**Hand-over note: restaurant chain visit**

The chain wants a self-driving delivery robot that takes dishes from the kitchen to the tables on four trays and shows advertising as it goes. Waiters walk too far, and the advertising pays part of the lease. With our dealers we expect 1,500 a year.

- **Load:** 10 kg on each tray, 40 kg in all. Each tray takes their 340 x 320 mm serving tray with a pot 170 mm tall. Tray tops lie between 300 and 1,100 mm above the floor and are reached from both sides. A guest must see at once which tray is theirs.
- **Advertising:** portrait clips in Full HD.
- **Floor:** aisles of 700 mm between fixed benches, in which it must turn round. 1.2 m/s on the level. With full trays it takes 10 degree ramps, 20 mm sills and 60 mm drain channels. If power fails on a ramp it must stay put, and one person must then be able to push it away.
- **Obstacles:** people, chair legs, table edges and bags in its path.
- **Power:** 10 hours on a charge. Their docks stay: 48 V, 4 A, two sprung contacts centred 114 and 138 mm above the floor. Allow 25 mm of parking error to either side.
- **Spills:** soup lands on it and it is wiped with a wet cloth. Nothing may reach the electrics.
- **Safety:** emergency stop to ISO 13850.
- **Mass:** at most 80 kg empty, for two people and a tail lift.
- **Service:** branch staff change the battery where the robot stands, with hand tools.
- **Cost:** works cost under 3,000 euros.

We assemble and test in house. Our regular suppliers cover castings, machining, plastics in all the usual processes, tube and sheet work, welding, extrusions, printed parts, rubber, coating, electronics, and catalogue drives and sensors.

# The design

**1. What a full robot on a ramp asks**

I set 66 kg as the design mass, so 106 kg full. On 10 degrees the pull is 106 x 9.81 x sin 10° = 181 N. On 140 mm wheels that is 12.6 N m, or 6.3 N m each. Starting uphill at 0.3 m/s² adds 1.1 N m each. At 1.2 m/s the wheels turn at 164 rpm.

**2. Turning in a 700 mm aisle**

The drive wheels sit at mid-length. The farthest point is the corner of the tilted head, about 319 mm from the centre, so the robot sweeps about 640 mm. An axle 180 mm further back would sweep about 980 mm.

**3. Keeping the drive wheels down on a sill**

- Six wheels on a rigid frame fail. With the casters on one side 362 mm apart and the front one on a 20 mm sill, the drive wheel hangs 20 x 201 / 362 = 11 mm in the air.
- Springs alone would have to give the full robot's wheel load even when it is empty. That is about 442 N of its 647 N weight, which leaves 205 N for all four casters, too little for the nose on a ramp.
- I choose a rocker on each side, with the drive wheel 115 mm ahead of its pin and the rear caster behind. Payload then presses the wheel too. A coil-over damper adds (96 − 66) x 4 = 120 N at 77 mm, or 9.2 N m. The wheel moves 18 mm each way.

I estimate 338 N on the two drive wheels empty and 442 N full. With these level-floor loads the ramp needs a friction of about 181 / 442 = 0.41, and more when the robot faces downhill. At 80 kg empty the pull is 120 x 9.81 x sin 10° = 204 N, and as ballast in the nose doesn't press the drive wheels, the need can rise to 204 / 442 = 0.46.

The arm is a 36 x 20 mm steel bar. On a level floor its pin bore sees 221 N x 115 mm − 9.2 N m + 13 N m of peak motor torque = 29 N m, about 19 MPa in bending. The wheel's 64 mm overhang adds 14 N m of twist, about 4 MPa in the full bar. Sills load it harder, which is to be tested.

**4. Motors and brakes**

Bought hub motors include wheel, bearings, encoder and brake, which saves a gearbox, its housing and their assembly. That serves the cost aim. Each gives 5 N m rated and 13 N m peak, so the ramp is short-time duty. The trade asks the brakes to hold about 1.5 times the load. Two spring-applied brakes of 8 N m would hold 16 N m against 12.6, only 1.3 times. So each has 11 N m, on a body 104 mm across: at 80 kg empty, 22 / 14.3 = 1.5. A momentary button on the neck lifts them only while a hand holds it down.

**5. Drain channels and sills at the nose**

A 75 mm caster drops 15 mm into a 60 mm channel. A fixed 60 mm roller, 11 mm off the floor and 63 mm ahead of the caster wheels, reaches the far edge first and carries the nose. On a 20 mm sill it lifts the nose early, so the casters climb at about 49 degrees instead of 62.

**6. Rearing on a ramp**

The body can lean back about the rocker pins. I estimate that the nose lifts at about 12 degrees, which is little margin. Two rollers at the rear, 15 mm off the floor and 109 mm behind the pins, catch it after atan(15 / 109) = 8 degrees. The dampers would reach their stops at 9 degrees, and the skirt would touch the floor at about 12. Starting at 0.3 m/s² acts like 1.7 degrees more, so the nose needs ballast; how much has to be worked out, also for braking while it rolls backwards. There the brakes pull up to 22 / 0.07 = 314 N, which on 106 kg acts like 17 degrees, so the controller lets it back up only on a level floor and at 0.1 m/s. From that speed 314 N stops it within 2 mm.

**7. A chassis without weld jigs**

Three laser-cut steel plates on turned pillars and posts keep the weight low and need no tooling but an extrusion die for the wide posts. A welded tube frame would need jigs and straightening, and still plates for all the units. The bottom plate is 5 mm S355 because the rockers load it at the edge of an opening.

A 25 mm gap between base and deck lets one lidar look round the robot. A lidar in the nose would be blind when it backs onto the dock. Two thin front posts and two wide hollow rear posts, which carry the cables, cross the gap.

**8. Trays open to both sides**

Corner posts would stand in the way of hands. A single rear mast would take 100 N x 203 mm = 20 N m from each tray. I use a front and a rear column, each of two 40 x 20 x 3 mm aluminium tubes. Each tray end rests on a 4 mm steel ledge: with all the load at one end, about 110 N at 52 mm, or 17 MPa.

Tray pitch is 210 mm. The least clear height between trays, under a connector, is 187 mm. Over the top tray the neck leans in, and leaves about 150 mm at the mat's front edge. Trays are moulded, on 3 mm aluminium carriers, with lit sides that show the guest which one to take.

**9. Covers that carry no tray load**

At 1,500 a year, injection moulds pay. Thermoforming has cheaper tools, but every boss and peg would be glued on and every window trimmed out afterwards. Column covers hang from the top, and slotted holes let them grow 1.5 mm downward.

One cover roofs the base, except for a rim round the front that laps over a foam strip. Each post and the lidar pass through a raised collar, with a foam gasket below.

**10. Seeing, stopping, running**

- The lidar sees legs. A depth camera under the head looks down for bags, and one in the nose looks up for table edges. Four ultrasonic sensors and a fisheye camera cover the front.
- The stop button has two contacts. Each opens its own switch in the motor supply, and the brakes close. Twisting it out restarts nothing.
- The mean draw is 43 W electronics + 4 W losses + 13 W drive = 60 W. 90% of 700 Wh lasts 10.5 hours.
- Motor leads loop with slack for the rockers and pass grommets into the base. The trunk climbs the front column to one plug at the head. Each tray meets spring pins on its ledge, so it has no loose lead.

**Making**

- Plates, ledges, brackets: laser and press brake, most threads tapped in the sheet. Stamping dies don't pay at this volume.
- Rocker arms: milled from bar. Pillars, posts and pins: turned.
- Uprights and wide posts: sawn aluminium extrusions.
- Covers and trays: moulded ABS, walls of about 3 mm. Lenses: moulded PC.
- Charging strips: sawn brass, nickel plated.
- Bought: motors, casters, dampers, battery, sensors, screens, computers.

**Assembly**

1. Pillars, front casters, rollers and clevises onto the bottom plate, then the complete rockers.
2. Battery strap, motor driver, fan and boards.
3. Support plate with lidar and computer. Pin the dampers with the wheels hanging, so no spring compressor is needed.
4. Base rear cover, posts, deck plate, uprights. Lay the trunk, then close the deck.
5. Head bracket, ledges, neck, head and column covers.
6. Trays, base front, front band, skirts, battery, rear band, side inserts.

For a battery change, three screws free the rear band and its inserts, and two thumb screws the hatch.

**Check against the brief**

- 10 kg a tray: met in the ledges, 17 MPa with all the load at one end, against S235's yield of 235. The columns and posts are to be tested, also with 204 N at the new push bar. If the rear column took that alone, 204 N x 873 mm = 178 N m would put 305 MPa into its foot's 5 mm bend. So the front column's share has to be worked out, or the foot made thicker.
- Serving tray and pot: met on the lower three, 381 x 355 mm flat and 187 mm clear between trays. Missed at the front of the top one: the neck leaves about 176 mm at a centred serving tray's front edge, but 150 with it pushed forward. Its lean must start higher, by 20 mm, the serving tray's thickness and a few millimetres of play.
- Tray tops: met, 354 to 984 mm, open on both sides.
- Guest's tray: met, each lights separately.
- Advertising: met, 15.6 inch portrait panel, 1920 x 1080.
- Turning in 700 mm: met, about 640 mm, if it turns within 30 mm of the aisle's middle, which is to be tested.
- 1.2 m/s: to be tested, also that the brakes don't tip a full robot forwards when they close at that speed.
- Ramp, sill, channel: to be tested. Ramps are limited to 0.5 m/s, and faster entry can rear the robot onto its rear rollers. Sills and channels need a square run at 0.4 to 0.5 m/s, because creeping sticks.
- Holding on a ramp: met in the brakes, 22 against 12.6 N m, or 14.3 at 80 kg empty. Tyre grip on a wet ramp is to be tested.
- Pushing away: missed with the pack cut out, otherwise to be tested, since a full robot on the ramp takes 181 N, or 204 N at 80 kg empty, with one hand on the release. If the pack has cut out, the cable charger must feed the release, which misses the target. The release needs its own small battery, and must sit on a push bar for both hands, on top of the rear column so that it stays inside the turning circle.
- Obstacles: missed at the rear, the rest to be tested. Each wide post hides about 20 degrees from the lidar. A row of ultrasonic sensors round the rear must cover that, and a depth camera high in the rear column, looking down, must cover bags and table edges behind.
- 10 hours: missed with an aged pack, to be tested with a new one. 10.5 leaves little for an ageing pack, which at 80% capacity misses with 8.4. It must hold at least 600 / (0.9 x 0.8) = 833 Wh new, in a larger bay, and more once the draw of the added mass, brakes and sensors is measured.
- Dock: met in place, strips 70 mm long at 114 and 138 mm, which leave 70 / 2 − 25 = 10 mm beyond the parking error. The chain must say whether its docks charge up to the pack's 54.6 V.
- Spills: to be tested. Tray lips stop dishes, but between them hot soup would run off at the corners, onto guests. A rim 5 mm high closes these. Standing level, a tray then holds up to 0.8 litres, but hardly any on a ramp, or when the brakes close on the move, which acts like up to 17 degrees. So soup can still run off then, onto guests. That stays open: the chain must be asked for lids, or the trays made deeper. Ledges and dish sensors pass the liners with 1 mm or more of play, so seals must keep soup and wiping water off the leads behind.
- ISO 13850: colour met, the rest to be tested, and the stop circuit's performance level, at least c, worked out. The standard asks for a yellow background where practicable, and the neck is white. So a yellow label, 120 x 34 mm, lies under the red button's head. It runs out sideways, as the neck's flat top is only about 37 mm deep there and the button's head 29 mm wide.
- 80 kg: to be tested. The design mass is 66 kg, but a first sum of the pieces is nearer 70. That leaves 10 kg for ballast, push bar and larger pack, so the first robot gets weighed.
- Battery change: to be tested. All the screws can be reached with the robot on its wheels, but the charging strips come off with the hatch, and their leads need enough slack to lay it aside.
- 3,000 euros: not costed, which needs quotes before release. Hub motors, untooled sheet parts and moulded covers serve it.
- Own trade-off: the base's rear cover comes off only with the tower.

**Open points**

The model below has none of these changes yet.

- Its release waits for ballast, brake release with push bar, larger pack and bay, rear sensors, higher neck, liner seals, and lids or deeper trays.

design.py (build123d, millimetres) builds the pieces and their assembly, and ends with product, the parts list, where each made piece names the folder of its shop programs. Its other words: bodies: what moves as one, the first standing still; joins: how the copies of a body hold; joints: a tree, each at 0 in the pose drawn; stops: copies that meet at the end of a range; loops: pins that close a linkage; rolls: how it runs on the floor; springs: their two ends; cables: drawn only; order: each copy with the way it comes from, and how far; show: about six seconds of the product at work; along: threaded on before the wire is fixed; carries: the load of its use; yearly: how many are made in a year; spec: the ratings, loads, sizes and flows of such a product; drives: what moves each axis; tools: tool points with their payload. Part 1 of 4:

FILE: design.py
from functools import cache
from math import asin, cos, degrees, hypot, radians, sin, sqrt, tan

from build123d import *


# The robot faces -y; its left side is +x. An inset is measured inward from the skirt's outline.
FRONT, REAR, LEFT, RIGHT = -1, 1, 1, -1
ENDS, SIDES = (FRONT, REAR), (LEFT, RIGHT)
UP, DOWN, AHEAD, BACK, OUT = (0, 0, 1), (0, 0, -1), (0, -1, 0), (0, 1, 0), {LEFT: (1, 0, 0), RIGHT: (-1, 0, 0)}
WALL, SEAM, DRAFT = 3, 0.4, 1
BOSS_D, BOSS_PILOT = 8.4, 3.4  # for 4.2 thread-forming screws
INSERT_D, INSERT_L = 5, 6  # heat-set inserts M4, in the covers that come off for service
SUNK_M3, SUNK_M4, GATE_D = (1.7, 3.4), (2.25, 4.55), 5.5  # radii of ISO 10642 seats; the drill that takes a sprue off
DOWEL_D, DOWEL_L, DOWEL_TIGHT, DOWEL_SLIP = 5, 8, 4.98, 5.1  # ISO 2338, and its two reamers

# Plan: a crowned rectangle, parted at the middle of each side
HALF_W, HALF_L, CROWN_R, CORNER_R, SIDE_TAPER = 243, 268, 1300, 104, 2

# Base covers
SKIRT_Z, BAND_Z, BAND_TOP, BAND_IN, BAND_WALL, BAND_BEVEL, FLANGE_IN, BAND_DRAFT = 30, 85, 205, 3.5, 3.5, 10, 30, 0.8
BAND_SWEEP = ((20, 137), (30, 140), (37, 146), (44, 156), (51, 171), (58, 186), (66, 197), (76, 203), (88, BAND_TOP))  # angle round the corner, height
TOP_IN, TOP_CREASE, TOP_EDGE_IN, TOP_Z, TOP_FALL = 8, 202, 28, 223, 1 / 95
TOP_SEAM, TOP_LEDGE, SEAL_W, SEAL_T, SEAL_SQUEEZED = 54, (7, 2.5), 6, 3, 2  # the front cover laps over a foam strip on a ledge of the rear one
SLEEVE_T, SLEEVE_Z, COLLAR_H, GASKET_W, GASKET_T = 2, 213.5, 2.5, 6, 6  # round the posts and the lidar
NOSE_FOOT = ((-300, 119), (-228, 120), (-196, 159), (-88, 161), (-60, 196), (5, 197))  # the front cover's lower edge, behind the band
COVER_STAY_X, COVER_STAY_Z, NOSE_STAY_Y, DOOR_FLANGE_IN = 72, 127, -108, 15
INSERT = ((-131, 161, 1), (9, 161, 6), (33, 148, 6), (178, 148, 30), (216, 162, 20), (232, 162, 2), (232, 180, 2), (-122, 180, 2))
INSERT_T, INSERT_SINK, STAY_Y, STAY_LOW, STAY_HIGH = 2, 1.5, -22, 65, 170
LAMP_X, LAMP_Z, LAMP_W, LAMP_H = 131, 162, 72, 12
TAIL_Z, TAIL_W, TAIL_H = 171, 356, 15
SONAR_X, SONAR_Z, SONAR_D, FISHEYE_Z = (125, 153), 211, 10, 154
NOSE = ((-238, 96, 220, 100, 200, 58, 165), (-260, 65, 206, 80, 198, 52, 169), (-271, 48, 199, 51, 197, 48, 195))  # y; half width and height of top, cheek, chin
SCOOP_W, SCOOP_Z, SCOOP_Y, SCOOP_LEAN = 94, 200.5, -262, 42
SCOOP_SLOT_W, SCOOP_WINDOW, SCOOP_BROW, BROW_DEPTH = 76, (10, 4, 210), (3, 1.4, 217.5), 0.7  # the camera's window and the groove over it: height, radius, level
PANE, PANE_V = (84, 20, 1), 17.5  # the glass behind the camera's window, and how far up the scoop it lies
CONTACT_Z, CONTACT_L, CONTACT_H, CONTACT_D = (114, 138), 70, 8, 12

# Deck and columns
DECK_Z, DECK_EDGE_IN, DECK_CREASE, DECK_IN, DECK_SHOULDER = 248, 27, 267, 7, 298
TRIM_Z, TRIM_IN, TRIM_SLOPE, LID_Z, LINER_IN, LINER_Z, FLARE_X = 306, 16, 0.9, 315, 36, 344, 231
CREASE_X, SEAM_X, FLAT_X = {FRONT: 125, REAR: 88}, {FRONT: 134, REAR: 100}, {FRONT: 119, REAR: 87}
FACE_Y, COLUMN_TOP, REAR_TOP_R = {FRONT: -193, REAR: 213}, {FRONT: 1051, REAR: 1126}, 50
COLUMN_WALL = 3.3
RECESS_Y, RECESS_W, RECESS_Z = -250, 196, 398
DISPLAY_W, DISPLAY_H, DISPLAY_R, DISPLAY_Z = 195, 346, 4, 770  # its cover glass
MODULE, MODULE_EARS, DISPLAY_LEAD_Z = (216, 364, 9.5), (14, 2), 620  # the outline of an industrial 15.6 inch panel, behind the cover's window
SWITCH_Z, INLET_Z, SWITCH_D = 365, 325, 19  # the main switch, and the socket for a cable charger
TONGUE, TONGUE_Z = (1, 2.9, 20), 282  # it joins the two covers at each side

# Neck and head
LEAN, NECK_KNEE, NECK_TOP, NECK_SEAM, NECK_END, NECK_PULL = 33, 1094, 1246, 1227, -91, 25
STOP_Y, STOP_D = -125, 16.2  # the panel hole of the 16 mm series
RELEASE_X, RELEASE_D = -90, 19.5  # the brake release lies under the thumb of a hand on the neck
HEAD_W, HEAD_H, HEAD_R, HEAD_CROWN, HEAD_D, HEAD_WALL = 290, 190, 44, 3, 32, 2.5
HEAD = Location((0, -249, 1209), (90 - LEAN, 0, 0))
NECK = Location((0, -190, 1170), (NECK_PULL, 0, 0))
SCREEN_W, SCREEN_H, FACE_CAMERA_V, MIC_V, MIC_PITCH = 224, 126, -80, 76, 35
PEDESTAL_W, PEDESTAL_H, PEDESTAL_V, PEDESTAL_D = 124, 100, -5, 72

# Trays
TRAY_W, TRAY_L, TRAY_R, TRAY_T, TRAY_WALL, TRAY_Z, TRAY_PITCH = 430, 404, 56, 13, 2.5, 341, 210
TRAY_Y = (FACE_Y[FRONT] + FACE_Y[REAR]) / 2
LEVELS = [TRAY_Z + k * TRAY_PITCH for k in range(4)]
SIDE_LIP, END_LIP, LIP_D = (72, 112, 19), (84, 122, 25), 20  # half length at the top and at the foot, height
TRAY_RIM = 5  # it closes the corners between the lips
LENS = ((100, 0), (86, 8.5, 30), (52, 11.5, 120))
MAT_IN, MAT_T, CARRIER_T, TRAY_LEAD_X, TRAY_LEAD_Z = 24, 1.5, 3, 76, 6
CUP_D, CAP_D, STRIP_X, STRIP_L, RIB_T, RIB_DRAFT = 12.5, 14, 205, 150, 1.3, 0.5
LINK_Y, LINK, LINK_BODY = -180, (14, 8, 1), (18, 6)  # the spring-pin connector under each tray

# Running gear
WHEEL_D, WHEEL_W, WHEEL_X = 140, 42, 181
CASTER_X, CASTER_Y, CASTER_D, CASTER_W, CASTER_TRAIL = 151, 181, 75, 60, 20
CASTER_PLATE, CASTER_HOLES, CASTER_SWEEP, CASTER_BRACKET_T = 62, 46, 68, 8
ROLLER_Y, ROLLER_D, ROLLER_W, ROLLER_UP = -224, 60, 24, 11
ROLLER_PLATE, ROLLER_PLATE_T, ROLLER_CHEEK = (CASTER_PLATE, 42), 6.5, 24
TIP_X, TIP_UP, TIP_PLATE, TIP_HOLES, TIP_CHEEK = 66, 15, (56, 40), (42, 26), 18  # two anti-tip rollers, as far behind the axle as the gap roller is ahead of it
AXLE_Z, AXLE_D, AXLE_FLATS, BRAKE_D, BRAKE_Z = WHEEL_D / 2, 15, 12, 104, (-39, -29, -23)
# The body stands on the front casters and on two rockers, each between a drive wheel and a rear caster; a preloaded coil-over damper presses each wheel down
ARM_X, ARM_W, ARM_H, ARM_L, ARM_Z, SWING = 117, 36, 20, 115, 76, 9
ARM_NOSE, ARM_STEP, ARM_RELIEF = 32, 7, (13, 2)  # from the pivot toward the caster
PIN_D, BUSH_D, BUSH_L, CLEVIS_T, CLEVIS_L, CLEVIS_GAP, CLEVIS_DROP = 12, 14, 12, 4, 32, 38.5, 22
CLEVIS_REACH, CLEVIS_R = 15, 13  # its eyes lie that far behind the middle of its foot, which clears the arm's nose
DAMPER_Y, EYE_D, EYE_SLOT, CAP_T = 38, 8, (14, 28), 10
SPRING_D, SPRING_WIRE, SPRING_FREE, SPRING_L, SPRING_RATE = 26, 2.8, 96, 66, 4  # free and fitted length, N/mm
SPRING_UP, SEAT_T, SPIGOT_D, SPIGOT_H = 21, 3, 20, 3  # the spring's foot over the rod's eye, and its two seats
HOUSING_T, HOUSING_R, HOUSING_X, HOUSING_EAR = 2.5, 76, (139.5, 206), (199, 85)

# Frame
BOTTOM_T, PLATE_T, DECK_T, FOOT_T, BOTTOM_Z, SUPPORT_Z, PILLAR_D = 5, 4, 5, 5, 98, 205, 20
FLOOR_Z, SHELF_Z, DECK_FLOOR = BOTTOM_Z + BOTTOM_T, SUPPORT_Z + PLATE_T, DECK_Z + DECK_T
POST_X, POST_Y, POST_D, POST_BORE = 149, -172, 12, 6.6
DUCT_X, DUCT_Y, DUCT_W, DUCT_L, DUCT_R = 174, 116, 16, 76, 4
DUCT_HOLES, DUCT_SLOT, DUCT_PORT = 52, (11, 34), (8, 10, 3.5)
UPRIGHT_X, UPRIGHT_W, UPRIGHT_D, UPRIGHT_WALL, UPRIGHT_Z = 46, 40, 20, 3, 264
UPRIGHT_Y, UPRIGHT_TOP = {FRONT: -213, REAR: 227}, {FRONT: 1085, REAR: 1020}
FOOT_BOLTS, FOOT_DOWELS, FOOT_SLOT_Z, HEAD_BOLTS, NECK_BOLT = (22, 72), (33, 61), 34, (1035, 1065), 1050
MEMBER_T, MEMBER_BOLT, LEDGE_W, LEDGE_REACH, SENSOR_UP = 4, 30, 130, 46, 35
BOSS_X, BOSS_UP, PEG_UP, PEG_D, GROWTH = {FRONT: 110, REAR: 76}, 14, 32, 8, 1.5  # a cover's length varies by GROWTH each way with shrinkage and warmth

# Electrics
BATTERY, BATTERY_Y, BAY_PLAY, HOLDER_T = (150, 180, 80), 128, 1.5, 2  # it slides out at the rear, behind the band and a hatch on thumb screws
STRAP_Y, STRAP_L, HATCH_T, HATCH_H, BUFFER = 151, 110, 3, 48, (16, 20)
PAD_T, PAD_SQUEEZED = 6, 4
STRAP_STANDOFF_AT = (70, 180)  # the anti-tip rollers bear on the support plate, through the strap's walls and a standoff over each
DRIVER_Y, COMPUTER_Y, GROMMET_AT = -152, -135, (46, -78)
FAN_AT, FAN_D, FAN_H, FILTER_T = (0, -36), 44, 15, 1
BLOCK_Y, BLOCK, BLOCK_Z = 232.4, (100, 22, 46), FLOOR_Z + HATCH_T
TALL_STUD = 3  # the base boards' standoffs end inside the bottom plate, short of the anti-tip forks
DOOR_STANDOFF = (4, 6, 8, 5)  # thread, length, stud, depth of its female thread
SPEAKER_AT, BOARD_T, BOARD_R, BOARD_UP, BASE_BOARD_UP = (140, -60), 1.6, 3, 10, 30  # the base's boards stand over the casters' travel
BOARDS = {"power": ((80, 150), (-122, 157, FLOOR_Z + BASE_BOARD_UP)), "control": ((80, 150), (122, 157, FLOOR_Z + BASE_BOARD_UP)), "light": ((100, 60), (0, -90, DECK_FLOOR + BOARD_UP))}
SOCKETS = {"power": {"battery": (22, 44), "motors": (24, -44), "charger": (12, 68), "sense": (-15, 68), "computer": (-33, 40), "control": (-21, 40), "inlet": (-8, 53),
                     "stop": (-15, -31), "release": (-14, -41), "head": (-14, -51), "brakes": (22, -69)},
           "control": {"supply": (-25, 32), "tail lamp": (8, 32), "battery": (-27, 55), "sense": (8, 46),
                       "driver": (-30, -32), "link": (-17, -32), "fan": (-5, -32), "lamps": (11, -32), "lights": (26, -31), "sonar": (0, -70)},
           "light": {"link": (26, 22), **{f"tray {k + 1}": (5 + 10 * k, -22) for k in range(4)}, **{f"sensor {k + 1}": (-5 - 10 * k, -22) for k in range(4)}}}

CROWN_END = degrees(asin((HALF_W * cos(radians(SIDE_TAPER)) - CORNER_R + (CROWN_R - HALF_L) * sin(radians(SIDE_TAPER))) / (CROWN_R - CORNER_R))) - SIDE_TAPER
CORNER_END = 90 - SIDE_TAPER
CORNER_X, CORNER_Y = (CROWN_R - CORNER_R) * sin(radians(CROWN_END)), HALF_L - CROWN_R + (CROWN_R - CORNER_R) * cos(radians(CROWN_END))


def slope(angle):
    return tan(radians(angle))


def corner(angle, inset):
    """The point of the plan's corner whose normal stands at that angle from the y axis."""
    return CORNER_X + (CORNER_R - inset) * sin(radians(angle)), CORNER_Y + (CORNER_R - inset) * cos(radians(angle))


def end_y(x, inset):
    if abs(x) <= corner(CROWN_END, inset)[0]:
        return HALF_L - CROWN_R + sqrt((CROWN_R - inset) ** 2 - x ** 2)
    return CORNER_Y + sqrt((CORNER_R - inset) ** 2 - (abs(x) - CORNER_X) ** 2)


def side_x(y, inset):
    return HALF_W - inset / cos(radians(SIDE_TAPER)) - abs(y) * slope(SIDE_TAPER)


def grid(dx, dy, x=0, y=0):
    return [(x + i * dx / 2, y + j * dy / 2) for j in (-1, 1) for i in (1, -1)]


def pairs(*points):
    return [(s * x, *rest) for x, *rest in points for s in SIDES]


def toward(point, way):
    """A place whose z axis points that way."""
    return Location(Plane(point, z_dir=way))


def on(z, points, way=UP):
    return [toward((x, y, z), way) for x, y in points]


def within(frames, places):
    return [frame * place for frame in frames for place in places]


def facing(end, y, z):
    """The frame of a piece at one end, with its y axis toward the robot's middle."""
    return Location((0, y, z), (0, 0, 90 + 90 * end))


def side_frame(side, inset, z, y=STAY_Y):
    """A frame on the side wall at the stays, with its y axis pointing inward."""
    return Location((side * side_x(y, 0), y, z), (0, 0, side * CORNER_END)) * Pos(0, inset)


def end_frame(end, x):
    """A frame on the floor under the crown of one end, with its y axis pointing inward."""
    return facing(end, 0, 0) * Location((x, -end_y(x, 0), 0), (0, 0, degrees(asin(x / CROWN_R))))


def band_inset(z):
    return BAND_IN + (BAND_TOP - 10 - z) * slope(BAND_DRAFT) - 0.4


def stay_lean(z):
    return (z - FLOOR_Z - STAY_T / 2) * slope(BAND_DRAFT)


def stayed(wall, z, face, head):
    """The places of a stay on the bottom plate and of its screw at that height, where the stay's face and the screw's head have those insets."""
    return wall * Pos(0, face + stay_lean(z), FLOOR_Z), wall * Location((0, face, z), (90 + BAND_DRAFT, 0, 0)) * Pos(0, 0, face - head)


def in_head(v, depth):
    return tuple((HEAD * Pos(0, v, -depth)).position)[1:]


# Hole patterns, each shared by the pieces that it joins
SKIRT_SCREWS = {end: pairs((100, end * end_y(100, 21)), (side_x(128, 21), end * 128), (side_x(62, 21), end * 62)) for end in ENDS}
BAND_SCREWS = pairs((50, -end_y(50, 21)))
TOP_SCREWS = {end: {10: pairs((135, end * 95)), 9: pairs((80, end * 190))} for end in ENDS}
CASTERS = [(side * CASTER_X, end * CASTER_Y) for end in ENDS for side in SIDES]
CASTER_SCREWS = {end: [p for side in SIDES for p in grid(CASTER_HOLES, CASTER_HOLES, side * CASTER_X, end * CASTER_Y)] for end in ENDS}
ROLLER_HOLES, HOUSING_HOLES = grid(CASTER_HOLES, 26), grid(2 * HOUSING_EAR[0], 2 * HOUSING_EAR[1])
TIPS, STRAP_STANDOFFS = pairs((TIP_X, -ROLLER_Y)), pairs(STRAP_STANDOFF_AT)
ROLLER_SCREWS = [(x, ROLLER_Y + y) for x, y in ROLLER_HOLES] + [p for at in TIPS for p in grid(*TIP_HOLES, *at)]
POSTS, DUCTS = pairs((POST_X, POST_Y)), pairs((DUCT_X, DUCT_Y))
DUCT_SCREWS = {end: pairs((DUCT_X, DUCT_Y + end * DUCT_HOLES / 2)) for end in ENDS}
PILLARS, POST_NUTS = pairs((178, -104), (92, -195), (ARM_X, 71), (198, 130)), POSTS + DUCT_SCREWS[REAR]
ALL_PILLARS, POST_SCREWS = PILLARS + DUCT_SCREWS[FRONT], POST_NUTS + DUCT_SCREWS[FRONT]
CLEVIS_HOLES, CLEVIS_DOWELS, CAP_HOLES, NOSE_HOLES = grid(18, 20), ((0, -10), (0, 10)), grid(18, 30), grid(18, 13, 0, -(ARM_NOSE + ARM_STEP) / 2)
PIVOTS, HANGERS = pairs((ARM_X, ARM_L)), pairs((ARM_X, DAMPER_Y))
PIVOT_FEET, HANGER_FEET = ([(x, y - CLEVIS_REACH) for x, y in at] for at in (PIVOTS, HANGERS))
PIVOT_SCREWS, HANGER_SCREWS = ([(x + u, y + v) for x, y in at for u, v in CLEVIS_HOLES] for at in (PIVOT_FEET, HANGER_FEET))
PIVOT_DOWELS, NOSE_SCREWS = ([(x + u, y - v) for x, y in at for u, v in holes] for at, holes in ((PIVOT_FEET, CLEVIS_DOWELS), (PIVOTS, NOSE_HOLES)))
STAY_IN, STAY_SCREW_IN, STAY_T, STAY_W = 8.2, 25, 3, 26
STAY_HOLES = pairs((7, STAY_SCREW_IN - STAY_IN))
STAY_SCREWS = [tuple((side_frame(side, STAY_IN, 0) * Pos(*hole)).position)[:2] for side in SIDES for hole in STAY_HOLES]
NOSE_IN, DOOR_Z = TOP_IN + WALL + 0.2, sum(CONTACT_Z) / 2
FRONT_STAYS, FRONT_STAY_SCREWS = zip(*(stayed(end_frame(FRONT, side * COVER_STAY_X), COVER_STAY_Z, NOSE_IN, TOP_IN) for side in SIDES))
SIDE_STAYS, SIDE_STAY_SCREWS = zip(*(stayed(side_frame(side, 0, 0, NOSE_STAY_Y), STAY_HIGH, NOSE_IN, TOP_IN) for side in SIDES))
DOOR_SCREW, DOOR_SEAT = (toward((0, y, DOOR_Z), BACK) for y in (HALF_L - band_inset(DOOR_Z), BLOCK_Y + BLOCK[1]))
STAY_FEET = [tuple((stay * Pos(*hole)).position)[:2] for stay in FRONT_STAYS + SIDE_STAYS for hole in STAY_HOLES]
STRAP_HOLES, HATCH_HOLES, DRIVER_HOLES, FAN_HOLES = grid(BATTERY[0] + 27, 80), pairs((68, 247)), grid(140, 70), grid(40, 40)
BUFFERS, LIDAR_SCREWS = pairs((50, BATTERY_Y - BATTERY[1] / 2 - BUFFER[0] / 2 + 0.5)), pairs((44, 0))
COMPUTER_HOLES, LIDAR_HOLES, CAMERA_HOLES, BRACKET_HOLES = grid(132, 60), grid(36, 36), pairs((22.5, 0)), pairs((25, -194))
BLOCK_HOLES, CONTACT_HOLES = pairs((36, BLOCK_Y + BLOCK[1] / 2)), (-22, 22)
SPEAKER_HOLES, LID_SCREWS = ((0, -33), (0, 33)), grid(200, 260, 0, TRAY_Y)
FOOT_HOLES, DISPLAY_HOLES = pairs((20, 34), (58, 34)), grid(160, MODULE[1] + MODULE_EARS[0])
TRAY_MOUNTS = grid(90, TRAY_L - 70)
TRAY_BOSSES = [*grid(350, 304), *grid(350, 100), *grid(110, 100)]
BEZEL_BOSSES, PEDESTAL_BOSSES, HEAD_BOARD_HOLES = grid(180, 154), grid(96, 78, 0, PEDESTAL_V), grid(58, 49, 0, PEDESTAL_V + 6)
HEAD_LEAD_V, HEAD_SOCKET, UPPER_CAMERA_V, FISHEYE_HOLES = -40, (30, 18, 2), -70, (-15, 15)


def board_holes(name):
    (w, l), _ = BOARDS[name]
    return grid(w - 10, l - 10)


def board_feet(name):
    return [(BOARDS[name][1][0] + x, BOARDS[name][1][1] + y) for x, y in board_holes(name)]


# Sections and bodies that the pieces are cut from


def at_x(x):
    return Plane.YZ.offset(x)


def at_y(y):
    return Plane.XZ.offset(-y)


def at_z(z):
    return Plane.XY.offset(z)


def outline(plane, corners):
    """A face on that plane through corners (u, v) or (u, v, radius)."""
    with BuildSketch() as sketch:
        Polygon(*[c[:2] for c in corners], align=None)
        for u, v, r in (c for c in corners if len(c) > 2 and c[2]):
            fillet(sketch.vertices().sort_by_distance((u, v, 0))[0], r)
    return plane * sketch.face()


def both(half):
    """The corners of one half, and their mirror images."""
    return [*half, *[(-c[0], *c[1:]) for c in half[::-1]]]


def pane(plane, w, h, r, u=0, v=0):
    return outline(plane, [(u + i * w / 2, v + j * h / 2, r) for i, j in ((1, -1), (1, 1), (-1, 1), (-1, -1))])


def plan(inset):
    (ax, ay), (mx, my), (bx, by) = (corner(a, inset) for a in (CROWN_END, 45, CORNER_END))
    with BuildSketch() as sketch:
        with BuildLine():
            for s in SIDES:
                Polyline((s * bx, -s * by), (s * side_x(0, inset), 0), (s * bx, s * by))
                ThreePointArc((s * bx, s * by), (s * mx, s * my), (s * ax, s * ay))
                ThreePointArc((s * ax, s * ay), (0, s * (HALF_L - inset)), (-s * ax, s * ay))
                ThreePointArc((-s * ax, s * ay), (-s * mx, s * my), (-s * bx, s * by))
        make_face()
    return sketch.face()


def ruled(sections):
    return Solid.make_loft([s.outer_wire() for s in sections], ruled=True)


@cache
def tiers(*rows):
    """The plan lofted through rows of (inset, height)."""
    return ruled([Pos(0, 0, z) * plan(inset) for inset, z in rows])


def block(x0, x1, y0, y1, z0, z1):
    return Solid.make_box(abs(x1 - x0), abs(y1 - y0), abs(z1 - z0), Plane((min(x0, x1), min(y0, y1), min(z0, z1))))


def half(end, start=SEAM / 2):
    return block(-400, 400, end * start, end * 400, 0, 1400)


def across(corners, reach=300):
    """A side profile drawn right across the robot."""
    return Solid.extrude(outline(at_x(-reach), corners), (2 * reach, 0, 0))


def peg(place, d, length, draft=DRAFT):
    """A round boss or core that is d wide at its place, and grows along that place's z axis."""
    if not draft:
        return Solid.make_cylinder(d / 2, length, Plane(place))
    return Solid.make_cone(d / 2, d / 2 + length * slope(draft), length, Plane(place))


def core_pin(place, d, length):
    """A cored hole that is d wide at its mouth, and narrows along that place's z axis."""
    return peg(place, d, length, -0.6)


def under(solid, sheets):
    """What lies under those surfaces."""
    for sheet in sheets:
        solid = min(solid.split(sheet, keep=Keep.ALL), key=lambda s: s.bounding_box().min.Z)
    return solid


def strip(profile, t, w):
    """Sheet of thickness t, bent along the middle line given as (y, z) corners, with an inner radius of t."""
    with BuildPart() as part:
        with BuildSketch(Plane.YZ):
            with BuildLine():
                FilletPolyline(*profile, radius=1.5 * t)
            trace(line_width=t)
        extrude(amount=w / 2, both=True)
    return part.part


def turned(*corners):
    """A body of revolution about z through (radius, z) corners."""
    return Solid.revolve(outline(Plane.XZ, corners), 360, Axis.Z)


def dimple(place):
    """Where a sprue is drilled off a hidden face."""
    return place * turned((0, 1), (GATE_D / 2, 1), (GATE_D / 2, 0), (0, -GATE_D / 2 / slope(59)))


# Base covers


def stay_screw(side, z):
    if z == STAY_LOW:
        return side_frame(side, 0.7, z) * Rot(90, 0, 0)
    return stayed(side_frame(side, 0, 0), z, STAY_IN - stay_lean(z), band_inset(z) + INSERT_SINK - INSERT_T + 0.68)[1]


def stay_notches(inset, z0, z1):
    """Room in a flange for the lower stays, open toward the seam."""
    return [side_frame(side, inset, 0) * block(-side * 15, side * 30, 0, 30, z0, z1) for side in SIDES]


def caster_notches():
    """Room in a flange for the rear casters, which rise past it on their rockers."""
    return [peg(Pos(x, y, BAND_Z - 6), 2 * CASTER_SWEEP, 12, 0) & tiers((10, BAND_Z - 7), (10, BAND_Z + 7)) for x, y in CASTERS[2:]]


def spacers(points, flange):
    """Bosses from a flange's top up to the bottom plate."""
    return [peg(place, 9, BOTTOM_Z - flange + 1) for place in on(BOTTOM_Z, points, DOWN)]


SKIRT_GATES = {end: Pos(0, end * (HALF_L - FLANGE_IN / 2), BAND_Z) for end in ENDS}


def make_skirt(end, drilled=True):
    with BuildPart() as skirt:
        add(tiers((0, SKIRT_Z), (1, BAND_Z - WALL), (2.5, BAND_Z)))
        add([tiers((WALL, SKIRT_Z - 1), (WALL + 1, BAND_Z - WALL)), tiers((FLANGE_IN - 0.3, BAND_Z - 8), (FLANGE_IN, BAND_Z + 1))], mode=Mode.SUBTRACT)
        add(half(end), mode=Mode.INTERSECT)
        if end == FRONT:
            with Locations(*on(BAND_Z, SKIRT_SCREWS[end])):
                Hole(2.25, WALL)
            rib = ruled([outline(at_z(z), both([(w / 2, 2), (w / 2, inset)])) for z, w, inset in ((STAY_LOW - 7, 1.5, STAY_IN - 0.4), (BAND_Z - 1, 2.1, STAY_IN - 0.1))])
            add([side_frame(side, 0, 0) * Pos(u, 0) * rib for side in SIDES for u in (-5, 5)])
            add(stay_notches(STAY_IN - 0.05, BAND_Z - 6, BAND_Z + 1), mode=Mode.SUBTRACT)
        else:
            add(spacers(SKIRT_SCREWS[end], BAND_Z))
            add([core_pin(place, 4.8, BOTTOM_Z - BAND_Z + WALL) for place in on(BAND_Z - WALL, SKIRT_SCREWS[end])] + caster_notches(), mode=Mode.SUBTRACT)
        if end == FRONT and drilled:
            with Locations(*[stay_screw(side, STAY_LOW) for side in SIDES]):
                CounterSinkHole(*SUNK_M3, 6, 90)
        if end == REAR and drilled:
            add(dimple(SKIRT_GATES[end]), mode=Mode.SUBTRACT)
    return skirt.part


def band_edge(rails):
    """A ruled surface along the front band's top edge, through rails of (inset, how far it lies above that edge)."""
    wires = []
    for inset, above in rails:
        rows = [(CROWN_END, BAND_SWEEP[0][1]), *BAND_SWEEP]
        points = []
        for k, (angle, z) in enumerate(rows):
            (a0, z0), (a1, z1) = rows[max(k - 1, 0)], rows[min(k + 1, len(rows) - 1)]
            run, rise = radians(a1 - a0) * CORNER_R, (z1 - z0) * (1 < k < len(rows) - 1)
            x, y = corner(angle - degrees(above * rise / hypot(run, rise) / CORNER_R), inset)
            points.append(Vector(x, -y, z + above * run / hypot(run, rise)))
        ways = [Vector(cos(radians(a)), sin(radians(a)), 0) * radians(CORNER_R - inset) for a in (CROWN_END, CORNER_END)]
        first, last = points[0], points[-1]
        edges = [Edge.make_spline(points, ways, parameters=[a for a, _ in rows], scale=False), Edge.make_line(last, last + ways[1].normalized() * (5 - last.Y))]
        crown = Edge.make_three_point_arc((-first.X, first.Y, first.Z), (0, inset - HALF_L, first.Z), first)
        wires.append(Wire([*(e.mirror(Plane.YZ) for e in edges[::-1]), crown, *edges]))
    return Shell.make_loft(wires, ruled=True)


def band_face(inset):
    """The band's drafted wall at a depth under its face."""
    return tiers(*((band_inset(z) + inset, z) for z in (BAND_Z - 10, BAND_TOP + 10)))


def insert_body(side, play):
    face = outline(at_x(side * 150), INSERT)
    return Solid.extrude(Face(face.outer_wire().offset_2d(-play)) if play else face, (side * 250, 0, 0))


def tail_window(more=0):
    return Solid.extrude(pane(at_y(200), TAIL_W + 2 * more, TAIL_H + 2 * more, 4 + more, 0, TAIL_Z), (0, 200, 0))


def band_slides(end):
    """What the side cores take out of a band: the beds of the inserts, and at the rear its windows."""
    slides = [("+X" if side == LEFT else "-X", insert_body(side, 0) - band_face(INSERT_SINK)) for side in SIDES]
    if end == REAR:
        slots = [Solid.extrude(pane(at_y(200), CONTACT_L + 2, CONTACT_H + 2, 1, 0, z), (0, 200, 0)) for z in CONTACT_Z]
        slides += [("+Y", window - band_face(BAND_WALL + 1)) for window in (tail_window(), *slots)]
    return slides


def make_band(end, slides=True, drilled=True):
    """The rear band is the battery's door: it lies on the skirt, and draws off once the screw between the charging strips and the inserts' two are out."""
    top, flange = BAND_TOP + 5 * (end == FRONT), FLANGE_IN if end == FRONT else DOOR_FLANGE_IN
    with BuildPart() as wall:
        add(band_face(0))
        add(across([(end * 300, BAND_Z), (end * SEAM / 2, BAND_Z), (end * SEAM / 2 + (top - BAND_Z) * slope(BAND_DRAFT), top), (end * 300, top)]), mode=Mode.INTERSECT)
        add(band_face(BAND_WALL) & block(-300, 300, -300, 300, BAND_Z + WALL, 300), mode=Mode.SUBTRACT)
        add(tiers((flange + 0.3, BAND_Z - 1), (flange, BAND_Z + 8)), mode=Mode.SUBTRACT)
    bevel = ((BAND_IN - 1.8, -1.5 * BAND_BEVEL), (BAND_IN + 3.2, 0.5 * BAND_BEVEL))
    with BuildPart() as band:
        if end == FRONT:
            add(under(wall.solid(), [band_edge(((0, 0), (14, 0))), band_edge(bevel)]))
            add(spacers(SKIRT_SCREWS[end] + BAND_SCREWS, BAND_Z + WALL))
            add([core_pin(place, 4.8, BOTTOM_Z - BAND_Z) for place in on(BAND_Z, SKIRT_SCREWS[end] + BAND_SCREWS)], mode=Mode.SUBTRACT)
            add(stay_notches(STAY_IN - 0.1, BAND_Z - 1, BAND_Z + WALL + 1), mode=Mode.SUBTRACT)
            with Locations(*on(BAND_Z, BAND_SCREWS, DOWN)):
                CounterSinkHole(*SUNK_M4, WALL, 90)
        else:
            add(wall.part)
            add(tiers((bevel[0][0], BAND_Z - 5), *((inset, BAND_TOP + above) for inset, above in bevel)), mode=Mode.INTERSECT)
        if slides:
            add([solid for _, solid in band_slides(end)], mode=Mode.SUBTRACT)
        if end == FRONT and drilled:
            with Locations(*[stay_screw(side, STAY_HIGH) for side in SIDES]):
                Hole(1.7, 6)
        if end == REAR and drilled:
            with Locations(DOOR_SCREW):
                CounterSinkHole(*SUNK_M4, 6, 90)
    return band.part


def make_side_insert(side, drilled=True):
    with BuildPart() as insert:
        add(insert_body(side, 0.3))
        add(band_face(INSERT_SINK - INSERT_T - 0.05), mode=Mode.INTERSECT)
        add(band_face(INSERT_SINK - 0.05), mode=Mode.SUBTRACT)
        for field in (((-125, 164), (-85, 164), (-85, 177), (-119, 177)), ((-80, 164), (-3, 164), (-3, 177), (-80, 177))):
            add(Solid.extrude(outline(at_x(side * 200), [(*c, 1) for c in field]), (side * 100, 0, 0)) - band_face(INSERT_SINK - INSERT_T + 0.7), mode=Mode.SUBTRACT)
        if drilled:
            with Locations(stay_screw(side, STAY_HIGH) * Pos(0, 0, 1)):
                Hole(1.7, 6)
    return insert.part


def top_face(inset):
    return tiers((TOP_IN + inset, 110), (TOP_IN + inset, TOP_CREASE))


def top_height(y):
    return TOP_Z - abs(y) * TOP_FALL


def top_body(sink, foot, *more):
    """The base's dark top, which falls a little toward both ends."""
    rows = ((TOP_IN + sink - foot[0], foot[1]), (TOP_IN + sink, TOP_CREASE - 0.4 * sink), (TOP_EDGE_IN + sink + 2, TOP_Z + 2.1 - 0.4 * sink))
    return sum(more, tiers(*rows)) - across([(-300, top_height(300) - sink), (0, TOP_Z - sink), (300, top_height(300) - sink), (300, 240), (-300, 240)])


def nose(sink):
    return Pos(0, 1.45 * sink, 0) * ruled([outline(at_y(y), both([(chin_x, chin), (cheek_x, cheek), (top_x, top)])) for y, top_x, top, cheek_x, cheek, chin_x, chin in NOSE])


def scoop(sink):
    """The hollow in the nose whose floor the lower depth camera looks through."""
    flared = ruled([outline(at_y(y), both([(SCOOP_W / 2 + more, SCOOP_Z - more), (SCOOP_W / 2 + 57 + more, SCOOP_Z + 30)])) for y, more in ((-230, -0.6), (-290, 0.5))])
    rise = slope(SCOOP_LEAN)
    return Pos(0, 0.43 * sink, -sink) * (flared - across([(SCOOP_Y - 30, SCOOP_Z - 30 * rise), (SCOOP_Y + 40, SCOOP_Z + 40 * rise), (SCOOP_Y + 40, 150), (SCOOP_Y - 30, 150)]))


def scoop_slot(high, r, z):
    return Solid.extrude(pane(at_y(-235), SCOOP_SLOT_W, high, r, 0, z), (0, -50, 0))


def lamp_window(side, more=0, w=LAMP_W):
    return Solid.extrude(pane(at_y(-220), w + 2 * more, LAMP_H + 2 * more, LAMP_H / 2 + more - 0.5, side * LAMP_X, LAMP_Z), (0, -60, 0))


SONARS = [toward((side * x, -end_y(x, TOP_EDGE_IN + 1), SONAR_Z), AHEAD) for side in SIDES for x in SONAR_X]
FISHEYE_Y, FISHEYE_D, FISHEYE_SINK, LIDAR_D = -248, 15, 18.5, 70
FISHEYE_PORT = toward((0, TOP_IN - HALF_L, FISHEYE_Z), AHEAD)


TOP_SEATS = [Pos(x, y, top_height(y)) for end in ENDS for row in TOP_SCREWS[end].values() for x, y in row]
TOP_GATE = Pos(0, 50, top_height(50))
PIERCING = {"Post": ((POST_D, POST_D, POST_D / 2), 0.5, POSTS), "Duct": ((DUCT_W, DUCT_L, DUCT_R), 0.5, DUCTS), "Lidar": ((LIDAR_D, LIDAR_D, LIDAR_D / 2), 1, [(0, 0)])}  # outline, play, places
GASKET_GRIP = {"Post": 0.3, "Duct": 0.3, "Lidar": 0.7}


def lid_zone(more):
    """What the rear cover takes of the base's top, with that much more round it."""
    rows = [(more + (TOP_Z - z) * slope(DRAFT), z) for z in (190, 230)]
    return tiers(*((TOP_SEAM - out, z) for out, z in rows)) + across([*((SEAM / 2 - out, z) for out, z in rows), (300, 230), (300, 190)])


def along_seam(outer, inner, start, end):
    """What lies between two depths under the base's top, and between two distances ahead of its seam."""
    above_shelf = top_body(outer, (0, 190)) & block(-300, 300, -300, 300, SHELF_Z + 1.5, 230)
    return (above_shelf & lid_zone(end)) - top_body(inner, (0, 190)) - lid_zone(start)


def piercing(name, more, z=0):
    """The outline of a post or of the lidar, grown by more."""
    w, l, r = PIERCING[name][0]
    with BuildSketch() as sketch:
        Circle(r + more) if w == l else RectangleRounded(w + 2 * more, l + 2 * more, r + more)
    return at_z(z) * sketch.face()


def make_base_front(drilled=True):
    """Nothing passes through it, so that it draws off forward from under the deck; the band hides its four screws."""
    with BuildPart() as outer:
        add(top_body(0, (0, 115), nose(0)))
        add(scoop(0), mode=Mode.SUBTRACT)
    with BuildPart() as room:
        add(top_body(WALL, (0, 110), nose(WALL)))
        add(scoop(WALL), mode=Mode.SUBTRACT)
        add([peg(place * Pos(0, 0, -8), SONAR_D + 6, 40) for place in SONARS], mode=Mode.SUBTRACT)
        add([peg(toward((x, FISHEYE_Y, FISHEYE_Z), AHEAD), 6.5, 20) for x in FISHEYE_HOLES], mode=Mode.SUBTRACT)
    with BuildPart() as cover:
        add(outer.part)
        add(room.part, mode=Mode.SUBTRACT)
        add(across([*NOSE_FOOT, (300, NOSE_FOOT[-1][1]), (300, 100), (-300, 100)]), mode=Mode.SUBTRACT)
        add(lid_zone(SEAM), mode=Mode.SUBTRACT)
        add([lamp_window(side) for side in SIDES], mode=Mode.SUBTRACT)
        add(scoop_slot(*SCOOP_WINDOW), mode=Mode.SUBTRACT)
        add(scoop_slot(*SCOOP_BROW) & scoop(BROW_DEPTH), mode=Mode.SUBTRACT)
        add([peg(place, SONAR_D + 3, 40) for place in SONARS], mode=Mode.SUBTRACT)
        with Locations(*SONARS):
            Hole(SONAR_D / 2 + 0.1, 9)
        with Locations(*[toward((x, FISHEYE_Y, FISHEYE_Z), BACK) for x in FISHEYE_HOLES]):
            Hole(1.15, 9)
        if drilled:
            with Locations(FISHEYE_PORT):
                CounterSinkHole(FISHEYE_D / 2, FISHEYE_SINK / 2, 6, 90)
            with Locations(*FRONT_STAY_SCREWS, *SIDE_STAY_SCREWS):
                CounterSinkHole(*SUNK_M3, 6, 90)
    return cover.part


def make_base_rear(drilled=True):
    """Its top roofs the whole base. Round each post and the lidar a collar turns spills aside, and a sleeve presses on a gasket."""
    reach, ledge = TOP_LEDGE
    seat = WALL + SEAL_SQUEEZED
    with BuildPart() as cover:
        add(top_body(0, (0.1, 196)))
        add(top_body(WALL, (0.1, 195)), mode=Mode.SUBTRACT)
        add(lid_zone(0), mode=Mode.INTERSECT)
        add([along_seam(WALL - 1, seat + ledge, -WALL, 0), along_seam(seat, seat + ledge, -WALL, reach)])
        for name, (_, play, points) in PIERCING.items():
            top, outside = top_height(points[0][1]), play + SLEEVE_T
            sleeve = ruled([piercing(name, outside + more, z) for more, z in ((0, SLEEVE_Z), (0.2, top - WALL / 2), (0.1, top + COLLAR_H))])
            bore = ruled([piercing(name, play + more, z) for more, z in ((0.2, SLEEVE_Z - 0.1), (0, top + COLLAR_H + 0.1))])
            with Locations(*points):
                add(sleeve)
                add(bore, mode=Mode.SUBTRACT)
        with Locations(*TOP_SEATS):
            CounterSinkHole(*SUNK_M3, 6, 90)
        if drilled:
            add(dimple(TOP_GATE), mode=Mode.SUBTRACT)
    return cover.part


def make_top_seal():
    with BuildPart() as seal:
        add(along_seam(WALL + SEAL_SQUEEZED - SEAL_T, WALL + SEAL_SQUEEZED, 0, SEAL_W))
    return seal.part


def make_gasket(name):
    """Self-adhesive closed-cell foam, a little tight on what passes through it."""
    with BuildPart() as gasket:
        with BuildSketch():
            add(piercing(name, GASKET_W))
            add(piercing(name, -GASKET_GRIP[name]), mode=Mode.SUBTRACT)
        extrude(amount=GASKET_T)
    return gasket.part


def layer(window, face, outer, inner):
    """What a window cuts from between two depths under a wall's face."""
    return (window & face(outer)) - face(inner)


def make_lamp_lens(side):
    """A rim on its back grips the strip's sleeve, with the LEDs facing out."""
    with BuildPart() as lens:
        add(layer(lamp_window(side, 3), top_face, WALL + 0.05, WALL + 1.4))
        add(layer(lamp_window(side, -0.2), top_face, 0.1, WALL + 0.7))
        add(layer(lamp_window(side, -0.9, LAMP_W - 8) - lamp_window(side, -2.1, LAMP_W - 8), top_face, WALL + 1, WALL + 3.8))
    return lens.part


def make_lamp_strip(side):
    with BuildPart() as leds:
        add(layer(lamp_window(side, -2, LAMP_W - 8), top_face, WALL + 1.45, WALL + 3.4))
    return leds.part


def make_tail_lens():
    with BuildPart() as lens:
        add(layer(tail_window(3), band_face, BAND_WALL + 0.05, BAND_WALL + 1.4))
        add(layer(tail_window(-0.2), band_face, 0.6, BAND_WALL + 0.7))
        add(layer(tail_window(-2.4) - tail_window(-3.6), band_face, BAND_WALL + 1, BAND_WALL + 3.8))  # the rim for the strip
    return lens.part


def make_tail_strip():
    with BuildPart() as leds:
        add(layer(tail_window(-3.5), band_face, BAND_WALL + 1.45, BAND_WALL + 3.4))
    return leds.part


# Deck and column covers


def trim_inset(z):
    return min(TRIM_IN + TRIM_SLOPE * (z - TRIM_Z), LINER_IN)


def trim_body(more=0):
    """All that lies behind the seam between white and dark."""
    knee = TRIM_Z + (LINER_IN - TRIM_IN) / TRIM_SLOPE
    return tiers((TRIM_IN + more - 0.3, TRIM_Z - 20), (TRIM_IN + more, TRIM_Z - 0.4 * more), (LINER_IN + more, knee - 0.4 * more), (LINER_IN + more + 0.4, LINER_Z + 2), (LINER_IN + more + 0.4, 1200))

def shoulder(end, sink):
    """The bevel that runs down a column's edge, sweeps out and goes on along the deck; sink moves it into the wall."""
    r0, r1 = FLARE_X - CREASE_X[end], FLARE_X - SEAM_X[end]
    rows = []
    for a in map(radians, (0, 15, 30, 45, 60, 70)):
        x0, z0, x1, z1 = FLARE_X - r0 * cos(a), DECK_SHOULDER + r0 * (1 - sin(a)), FLARE_X - r1 * cos(a), TRIM_Z + r1 * (1 - sin(a))
        rows.append(((x0, end_y(x0, DECK_IN), z0), (x1, end_y(x1, trim_inset(z1)), z1)))
    rows.append(((*corner(63, DECK_IN), DECK_SHOULDER + 0.6), (*corner(63, TRIM_IN + 1.5), TRIM_Z + 2)))
    rows.append(((*corner(CORNER_END, DECK_IN), DECK_SHOULDER), (*corner(CORNER_END, TRIM_IN), TRIM_Z)))
    rows = [(Vector(a), Vector(b)) for a, b in rows]
    down, along = Vector(DOWN), Vector(slope(SIDE_TAPER), -1, 0).normalized()
    ways = [down, *((rows[k + 1][0] - rows[k - 1][0]).normalized() for k in range(1, len(rows) - 1)), along]
    steps = [sum((b[0] - a[0]).length for a, b in zip(rows, rows[1:k + 1])) for k in range(len(rows))]
    rails = []
    for reach in (-0.45, 1.45):
        points = [a + (b - a) * reach + way.cross(b - a).normalized() * sink for (a, b), way in zip(rows, ways)]
        first, last = points[0], points[-1]
        speeds = (points[1] - first).length / steps[1], (last - points[-2]).length / (steps[-1] - steps[-2])
        edges = [Edge.make_spline(points, [down * speeds[0], along * speeds[1]], parameters=steps, scale=False), Edge.make_line(last, last + along * (last.Y + 5))]
        if end == FRONT:
            rails.append(Wire([Edge.make_line((first.X, first.Y, COLUMN_TOP[end] + 10), first), *edges]))
        else:
            x, y, z = SEAM_X[end] - REAR_TOP_R, first.Y, COLUMN_TOP[end] - REAR_TOP_R
            r = first.X - x
            edges = [Edge.make_three_point_arc((x, y, z + r), (x + r * sqrt(0.5), y, z + r * sqrt(0.5)), (first.X, y, z)), Edge.make_line((first.X, y, z), first), *edges]
            rails.append(Wire([*(e.mirror(Plane.YZ) for e in edges[::-1]), Edge.make_line((-x, y, z + r), (x, y, z + r)), *edges]))
    sheet = Shell.make_loft(rails, ruled=True)
    return [sheet] if end == REAR else [sheet.mirror(Plane.XZ), sheet.mirror(Plane.XZ).mirror(Plane.YZ)]


def recess(sink):
    """The long shallow field down the front."""
    return ruled([outline(at_y(y + sink), both([(w / 2 + 0.4 * sink, z, 22 + (w - RECESS_W) / 4), (w / 2 + 0.4 * sink, 1100)])) for y, w, z in ((RECESS_Y, RECESS_W + 2, RECESS_Z), (RECESS_Y - 16, RECESS_W + 42, RECESS_Z - 60))])


DISPLAY = Location((0, RECESS_Y + COLUMN_WALL + MODULE[2], DISPLAY_Z), (90, 0, 0))
WINDOW_GATE = toward((DISPLAY_W / 2 + 0.3 - DISPLAY_R, RECESS_Y, DISPLAY_Z - DISPLAY_H / 2 - 0.3 + DISPLAY_R), AHEAD)


def display_window(drilled):
    """As moulded, a tab in one corner takes the sprue; a drill of the corner's radius removes both."""
    window = ruled([pane(at_y(y), DISPLAY_W + 2 * more, DISPLAY_H + 2 * more, DISPLAY_R + more - 0.3, 0, DISPLAY_Z) for y, more in ((RECESS_Y + COLUMN_WALL + 1, 0.27), (RECESS_Y - 1, 0.33))])
    tab = Solid.extrude(outline(at_y(RECESS_Y), [(-3, -3, 2.9), (7, -3), (7, 3), (-3, 3, 2.9)]), (0, COLUMN_WALL, 0))
    return window if drilled else window - Location((WINDOW_GATE.position.X, 0, WINDOW_GATE.position.Z), (0, 45, 0)) * tab


def column_body(end, sink):
    """The white body of one column with its half of the deck, or with sink the room inside it."""
    top, past = COLUMN_TOP[end] + 5 * (end == REAR) - SEAM / 2, bool(sink)
    with BuildPart() as body:
        add(tiers((DECK_EDGE_IN + 1.4 * sink + past, DECK_Z - past), (DECK_IN + sink, DECK_CREASE + 0.4 * sink), (DECK_IN + sink, top + sink)))
        add(half(end, SEAM / 2 - sink), mode=Mode.INTERSECT)
        add(Pos(0, 0, GROWTH) * trim_body(sink / 2 - SEAM), mode=Mode.SUBTRACT)
        add(tiers((DECK_EDGE_IN + 2 + 2 * sink, DECK_Z - 5), (DECK_EDGE_IN + 2 + 2 * sink, DECK_Z + 12), (TRIM_IN + 3 + sink, DECK_CREASE + 12), (TRIM_IN + 3 + sink, TRIM_Z - 10)), mode=Mode.SUBTRACT)
    return under(body.solid(), shoulder(end, sink))


def cover_bosses(end):
    """Where the liner's screws enter the white cover, looking into it; the display leaves no room for them at its level."""
    levels = [z for z in LEVELS if end == REAR or abs(z + BOSS_UP - DISPLAY_Z) > MODULE[1] / 2]
    return [toward((side * BOSS_X[end], UPRIGHT_Y[end], z + BOSS_UP), (0, end, 0)) for z in levels for side in SIDES]


def cover_pegs(end):
    """The cover hangs by its upper pegs in the ends of their slots, close under the neck's seam, and grows downward into the lidar's gap."""
    return [toward((side * BOSS_X[end], UPRIGHT_Y[end] - end * (MEMBER_T + 2), z + PEG_UP), (0, end, 0)) for z in (LEVELS[0], LEVELS[-1] - GROWTH) for side in SIDES]


def tongues(play):
    w, reach, high = TONGUE
    x, high = side_x(0, DECK_IN + COLUMN_WALL / 2), high + 2 * GROWTH * bool(play)
    return [Pos(side * x, 0, TONGUE_Z) * block(-w / 2 - play, w / 2 + play, -1, reach - SEAM / 2 + 2 * play, -high / 2, high / 2) for side in SIDES]


def make_column_cover(end, drilled=True):
    reach = (end_y(BOSS_X[end], DECK_IN) if end == REAR else -RECESS_Y + 3) - abs(UPRIGHT_Y[end])
    in_wall = tiers((DECK_IN + 1, DECK_Z), (DECK_IN + 1, NECK_KNEE)) - recess(1)
    cored = reach + (0.5 if end == FRONT else -2.5)
    with BuildPart() as cover:
        add(column_body(end, 0))
        if end == FRONT:
            add(recess(0), mode=Mode.SUBTRACT)
        add(column_body(end, COLUMN_WALL).cut(recess(COLUMN_WALL)) if end == FRONT else column_body(end, COLUMN_WALL), mode=Mode.SUBTRACT)
        add([peg(place, 2 * INSERT_D, reach + 6, 0.5) & in_wall for place in cover_bosses(end)])
        add([peg(place, PEG_D, reach + 12, 0.5) & in_wall for place in cover_pegs(end)])
        add([core_pin(place, INSERT_D, cored) for place in cover_bosses(end)] + [core_pin(place, INSERT_D, cored + MEMBER_T + 2) for place in cover_pegs(end)], mode=Mode.SUBTRACT)
        add([peg(place, INSERT_D, INSERT_L + 1, 0) for place in cover_bosses(end)], mode=Mode.SUBTRACT)
        if end == FRONT:
            bosses = within([DISPLAY], on(MODULE_EARS[1], DISPLAY_HOLES))
            add([peg(place, 6, MODULE[2] - 1) for place in bosses] + tongues(0))
            add([*(core_pin(place, 2.4, MODULE[2] - 1) for place in bosses), display_window(drilled)], mode=Mode.SUBTRACT)
        else:
            add(tongues(0.15), mode=Mode.SUBTRACT)
            with Locations(*[toward((0, HALF_L, z), BACK) for z in (SWITCH_Z, INLET_Z)]):
                Hole(SWITCH_D / 2 + 0.1, 15)
    return cover.part


def liner_body(end, sink):
    """The dark inner side of a column, flaring into the deck."""
    seam, bevel, face = SEAM_X[end], SEAM_X[end] - FLAT_X[end], FACE_Y[end]
    sections = []
    for y, less in ((end * 245, -1.5), (face + end * (bevel + sink / 2), 2), (face + end * sink, bevel - sink / 2)):
        less, top, floor = less + sink, COLUMN_TOP[end] + 30 * (end == FRONT), LID_Z - 2.5 - less - sink
        sections.append(outline(at_y(y), both([(260, 280), (260, floor), (seam - less, floor, FLARE_X - seam - 4 + less), (seam - less, top - less, (REAR_TOP_R - less) * (end == REAR))])))
    return ruled(sections)


def link_notch(z):
    """At a front ledge, where the tray's socket reaches into the column, and its pins pass."""
    w, high = LINK_BODY
    return block(-w / 2 - 1, w / 2 + 1, FACE_Y[FRONT] + 1, FACE_Y[FRONT] - 8, z - MEMBER_T - high - 1, z + 1.5)


def make_liner(end):
    """It hangs on the top ledge, and grows downward into a gap behind the lowest tray."""
    inward, depth = (0, -end, 0), abs(UPRIGHT_Y[end] - FACE_Y[end]) - MEMBER_T
    cups = [place * Pos(0, 0, -MEMBER_T) * Rot(180, 0, 0) for place in cover_bosses(end)]
    with BuildPart() as liner:
        add(liner_body(end, 0) & trim_body())
        add(liner_body(end, WALL), mode=Mode.SUBTRACT)
        add(block(-300, 300, -300, 300, LINER_Z + SEAM / 2 + GROWTH, COLUMN_TOP[end] + (5 if end == REAR else -SEAM / 2)), mode=Mode.INTERSECT)
        add([peg(place, 14.4, depth - 0.5) for place in cups])
        add([peg(place * Pos(0, 0, WALL), 10, depth) for place in cups], mode=Mode.SUBTRACT)
        add([Solid.extrude(pane(at_y(cup.position.Y), 4.8, 4 + 2 * GROWTH, 2.3, cup.position.X, cup.position.Z), (0, -end * WALL, 0)) for cup in cups], mode=Mode.SUBTRACT)
        add([Solid.extrude(pane(at_y(FACE_Y[end] - end), LEDGE_W + 2, MEMBER_T + 2, 0.5, 0, z - MEMBER_T / 2 - 0.8 * (z == LEVELS[-1])), (0, end * 6, 0)) for z in LEVELS[1:]], mode=Mode.SUBTRACT)
        if end == FRONT:
            add([link_notch(z) for z in LEVELS[1:]], mode=Mode.SUBTRACT)
            with Locations(*[toward((0, FACE_Y[end], z + SENSOR_UP), inward) for z in LEVELS]):
                Hole(2.8 + GROWTH, WALL)
    return liner.part


def deck_body(sink):
    with BuildPart() as body:
        add([liner_body(end, sink) for end in ENDS])
        add(across([(FACE_Y[FRONT] - sink + 0.2, 300), (FACE_Y[FRONT] - sink - 0.8, 350), (FACE_Y[REAR] + sink + 0.8, 350), (FACE_Y[REAR] + sink - 0.2, 300)]), mode=Mode.SUBTRACT)
        add(block(-250, 250, -262, 262, 285, LID_Z - sink))
        add(trim_body(sink), mode=Mode.INTERSECT)
        add(block(-300, 300, -300, 300, TRIM_Z - 4 - sink, LINER_Z - SEAM / 2 + sink), mode=Mode.INTERSECT)
    return body.part


LID_WELL, LID_GATE = 4, Pos(0, TRAY_Y, LID_Z)


def make_deck_top(drilled=True):
    with BuildPart() as lid:
        add(deck_body(0))
        add(deck_body(WALL), mode=Mode.SUBTRACT)
        for end in ENDS:
            add(ruled([pane(at_z(z), 2 * FLAT_X[end] - 14 + more, 80, 1, 0, FACE_Y[end] + end * (46 - more / 2)) for z, more in ((290, 0), (350, 2))]), mode=Mode.SUBTRACT)
            add(block(-LEDGE_W / 2 - 1, LEDGE_W / 2 + 1, FACE_Y[end] - end, FACE_Y[end] + end * 8, TRAY_Z - MEMBER_T - 0.7, 350), mode=Mode.SUBTRACT)
        add(link_notch(TRAY_Z), mode=Mode.SUBTRACT)
        add([peg(place, 14, LID_WELL + 1) for place in on(LID_Z - LID_WELL - WALL, LID_SCREWS)])
        with Locations(*on(LID_Z, LID_SCREWS)):
            CounterBoreHole(2.25, 4.5, LID_WELL, 10)
        if drilled:
            add(dimple(LID_GATE), mode=Mode.SUBTRACT)
    return lid.part


# Neck

CREASE_Y, SEAM_Y = -end_y(CREASE_X[FRONT], DECK_IN), -end_y(SEAM_X[FRONT], LINER_IN)
BRACKET_T, BRACKET_V, BRACKET_TAB = 3, 58, 30
BRACKET_Y = UPRIGHT_Y[FRONT] - UPRIGHT_D - BRACKET_T / 2
NECK_AXIS = (0, -sin(radians(NECK_PULL)), cos(radians(NECK_PULL)))


def bracket_profile():
    y, z = in_head(BRACKET_V, PEDESTAL_D + BRACKET_T / 2)
    knee = z - (y - BRACKET_Y) / slope(LEAN)
    return [(BRACKET_Y, HEAD_BOLTS[0] - 14), (BRACKET_Y, knee), (y, z), (y + BRACKET_TAB * NECK_AXIS[2], z - BRACKET_TAB * NECK_AXIS[1])]


def neck_bosses():
    """The tips of the neck cover's bosses, looking into it: two on the head bracket's tabs, two on the neck stay's."""
    y, z = bracket_profile()[2]
    tab = Vector(0, y, z) + Vector(0, NECK_AXIS[2], -NECK_AXIS[1]) * 18 + Vector(NECK_AXIS) * BRACKET_T / 2
    return [toward((side * x, *at), NECK_AXIS) for x, at in ((55, tuple(tab)[1:]), (84, in_head(-40, 86))) for side in SIDES]


def neck_profile(y, top, top_r, drop=0):
    """The neck from the side: a face that stands at y, leans back, and turns level at top."""
    back = y - CREASE_Y
    knee = NECK_KNEE - back * slope(LEAN / 2) + drop
    return [(y, COLUMN_TOP[FRONT] - 20), (y, knee, 95 - back), (y + (top - knee) * slope(LEAN), top, top_r)]


def neck_seam(more):
    return [*neck_profile(SEAM_Y + more, NECK_SEAM - more, 30 - more), (0, NECK_SEAM - more)]


def mirrored(rows):
    return [*[(-x, *rest) for x, *rest in rows[::-1]], *rows]


def neck_body(sink):
    x, lip = CREASE_X[FRONT], 13 / (NECK_TOP - NECK_SEAM)
    rows = [(RECESS_W / 2 + 1 + 0.4 * sink, RECESS_Y + sink, NECK_TOP - sink, 12), (RECESS_W / 2 + 10 + 0.4 * sink, -end_y(108, DECK_IN) + sink, NECK_TOP - sink, 12), (x - 0.75 * sink, CREASE_Y + sink, NECK_TOP - sink, 12)]
    rows.append((x + 1.2 * (SEAM_X[FRONT] - x) - 1.05 * sink, CREASE_Y + 1.2 * (SEAM_Y - CREASE_Y), NECK_TOP - 1.2 * (NECK_TOP - NECK_SEAM), 32))
    end = NECK_END - 1.2 * sink
    return ruled([outline(at_x(x), [*neck_profile(y, top, r), (end - (top - NECK_SEAM) * lip, top, 6), (end + 20 * lip, NECK_SEAM - 20), (-60, 1031)]) for x, y, top, r in mirrored(rows)])
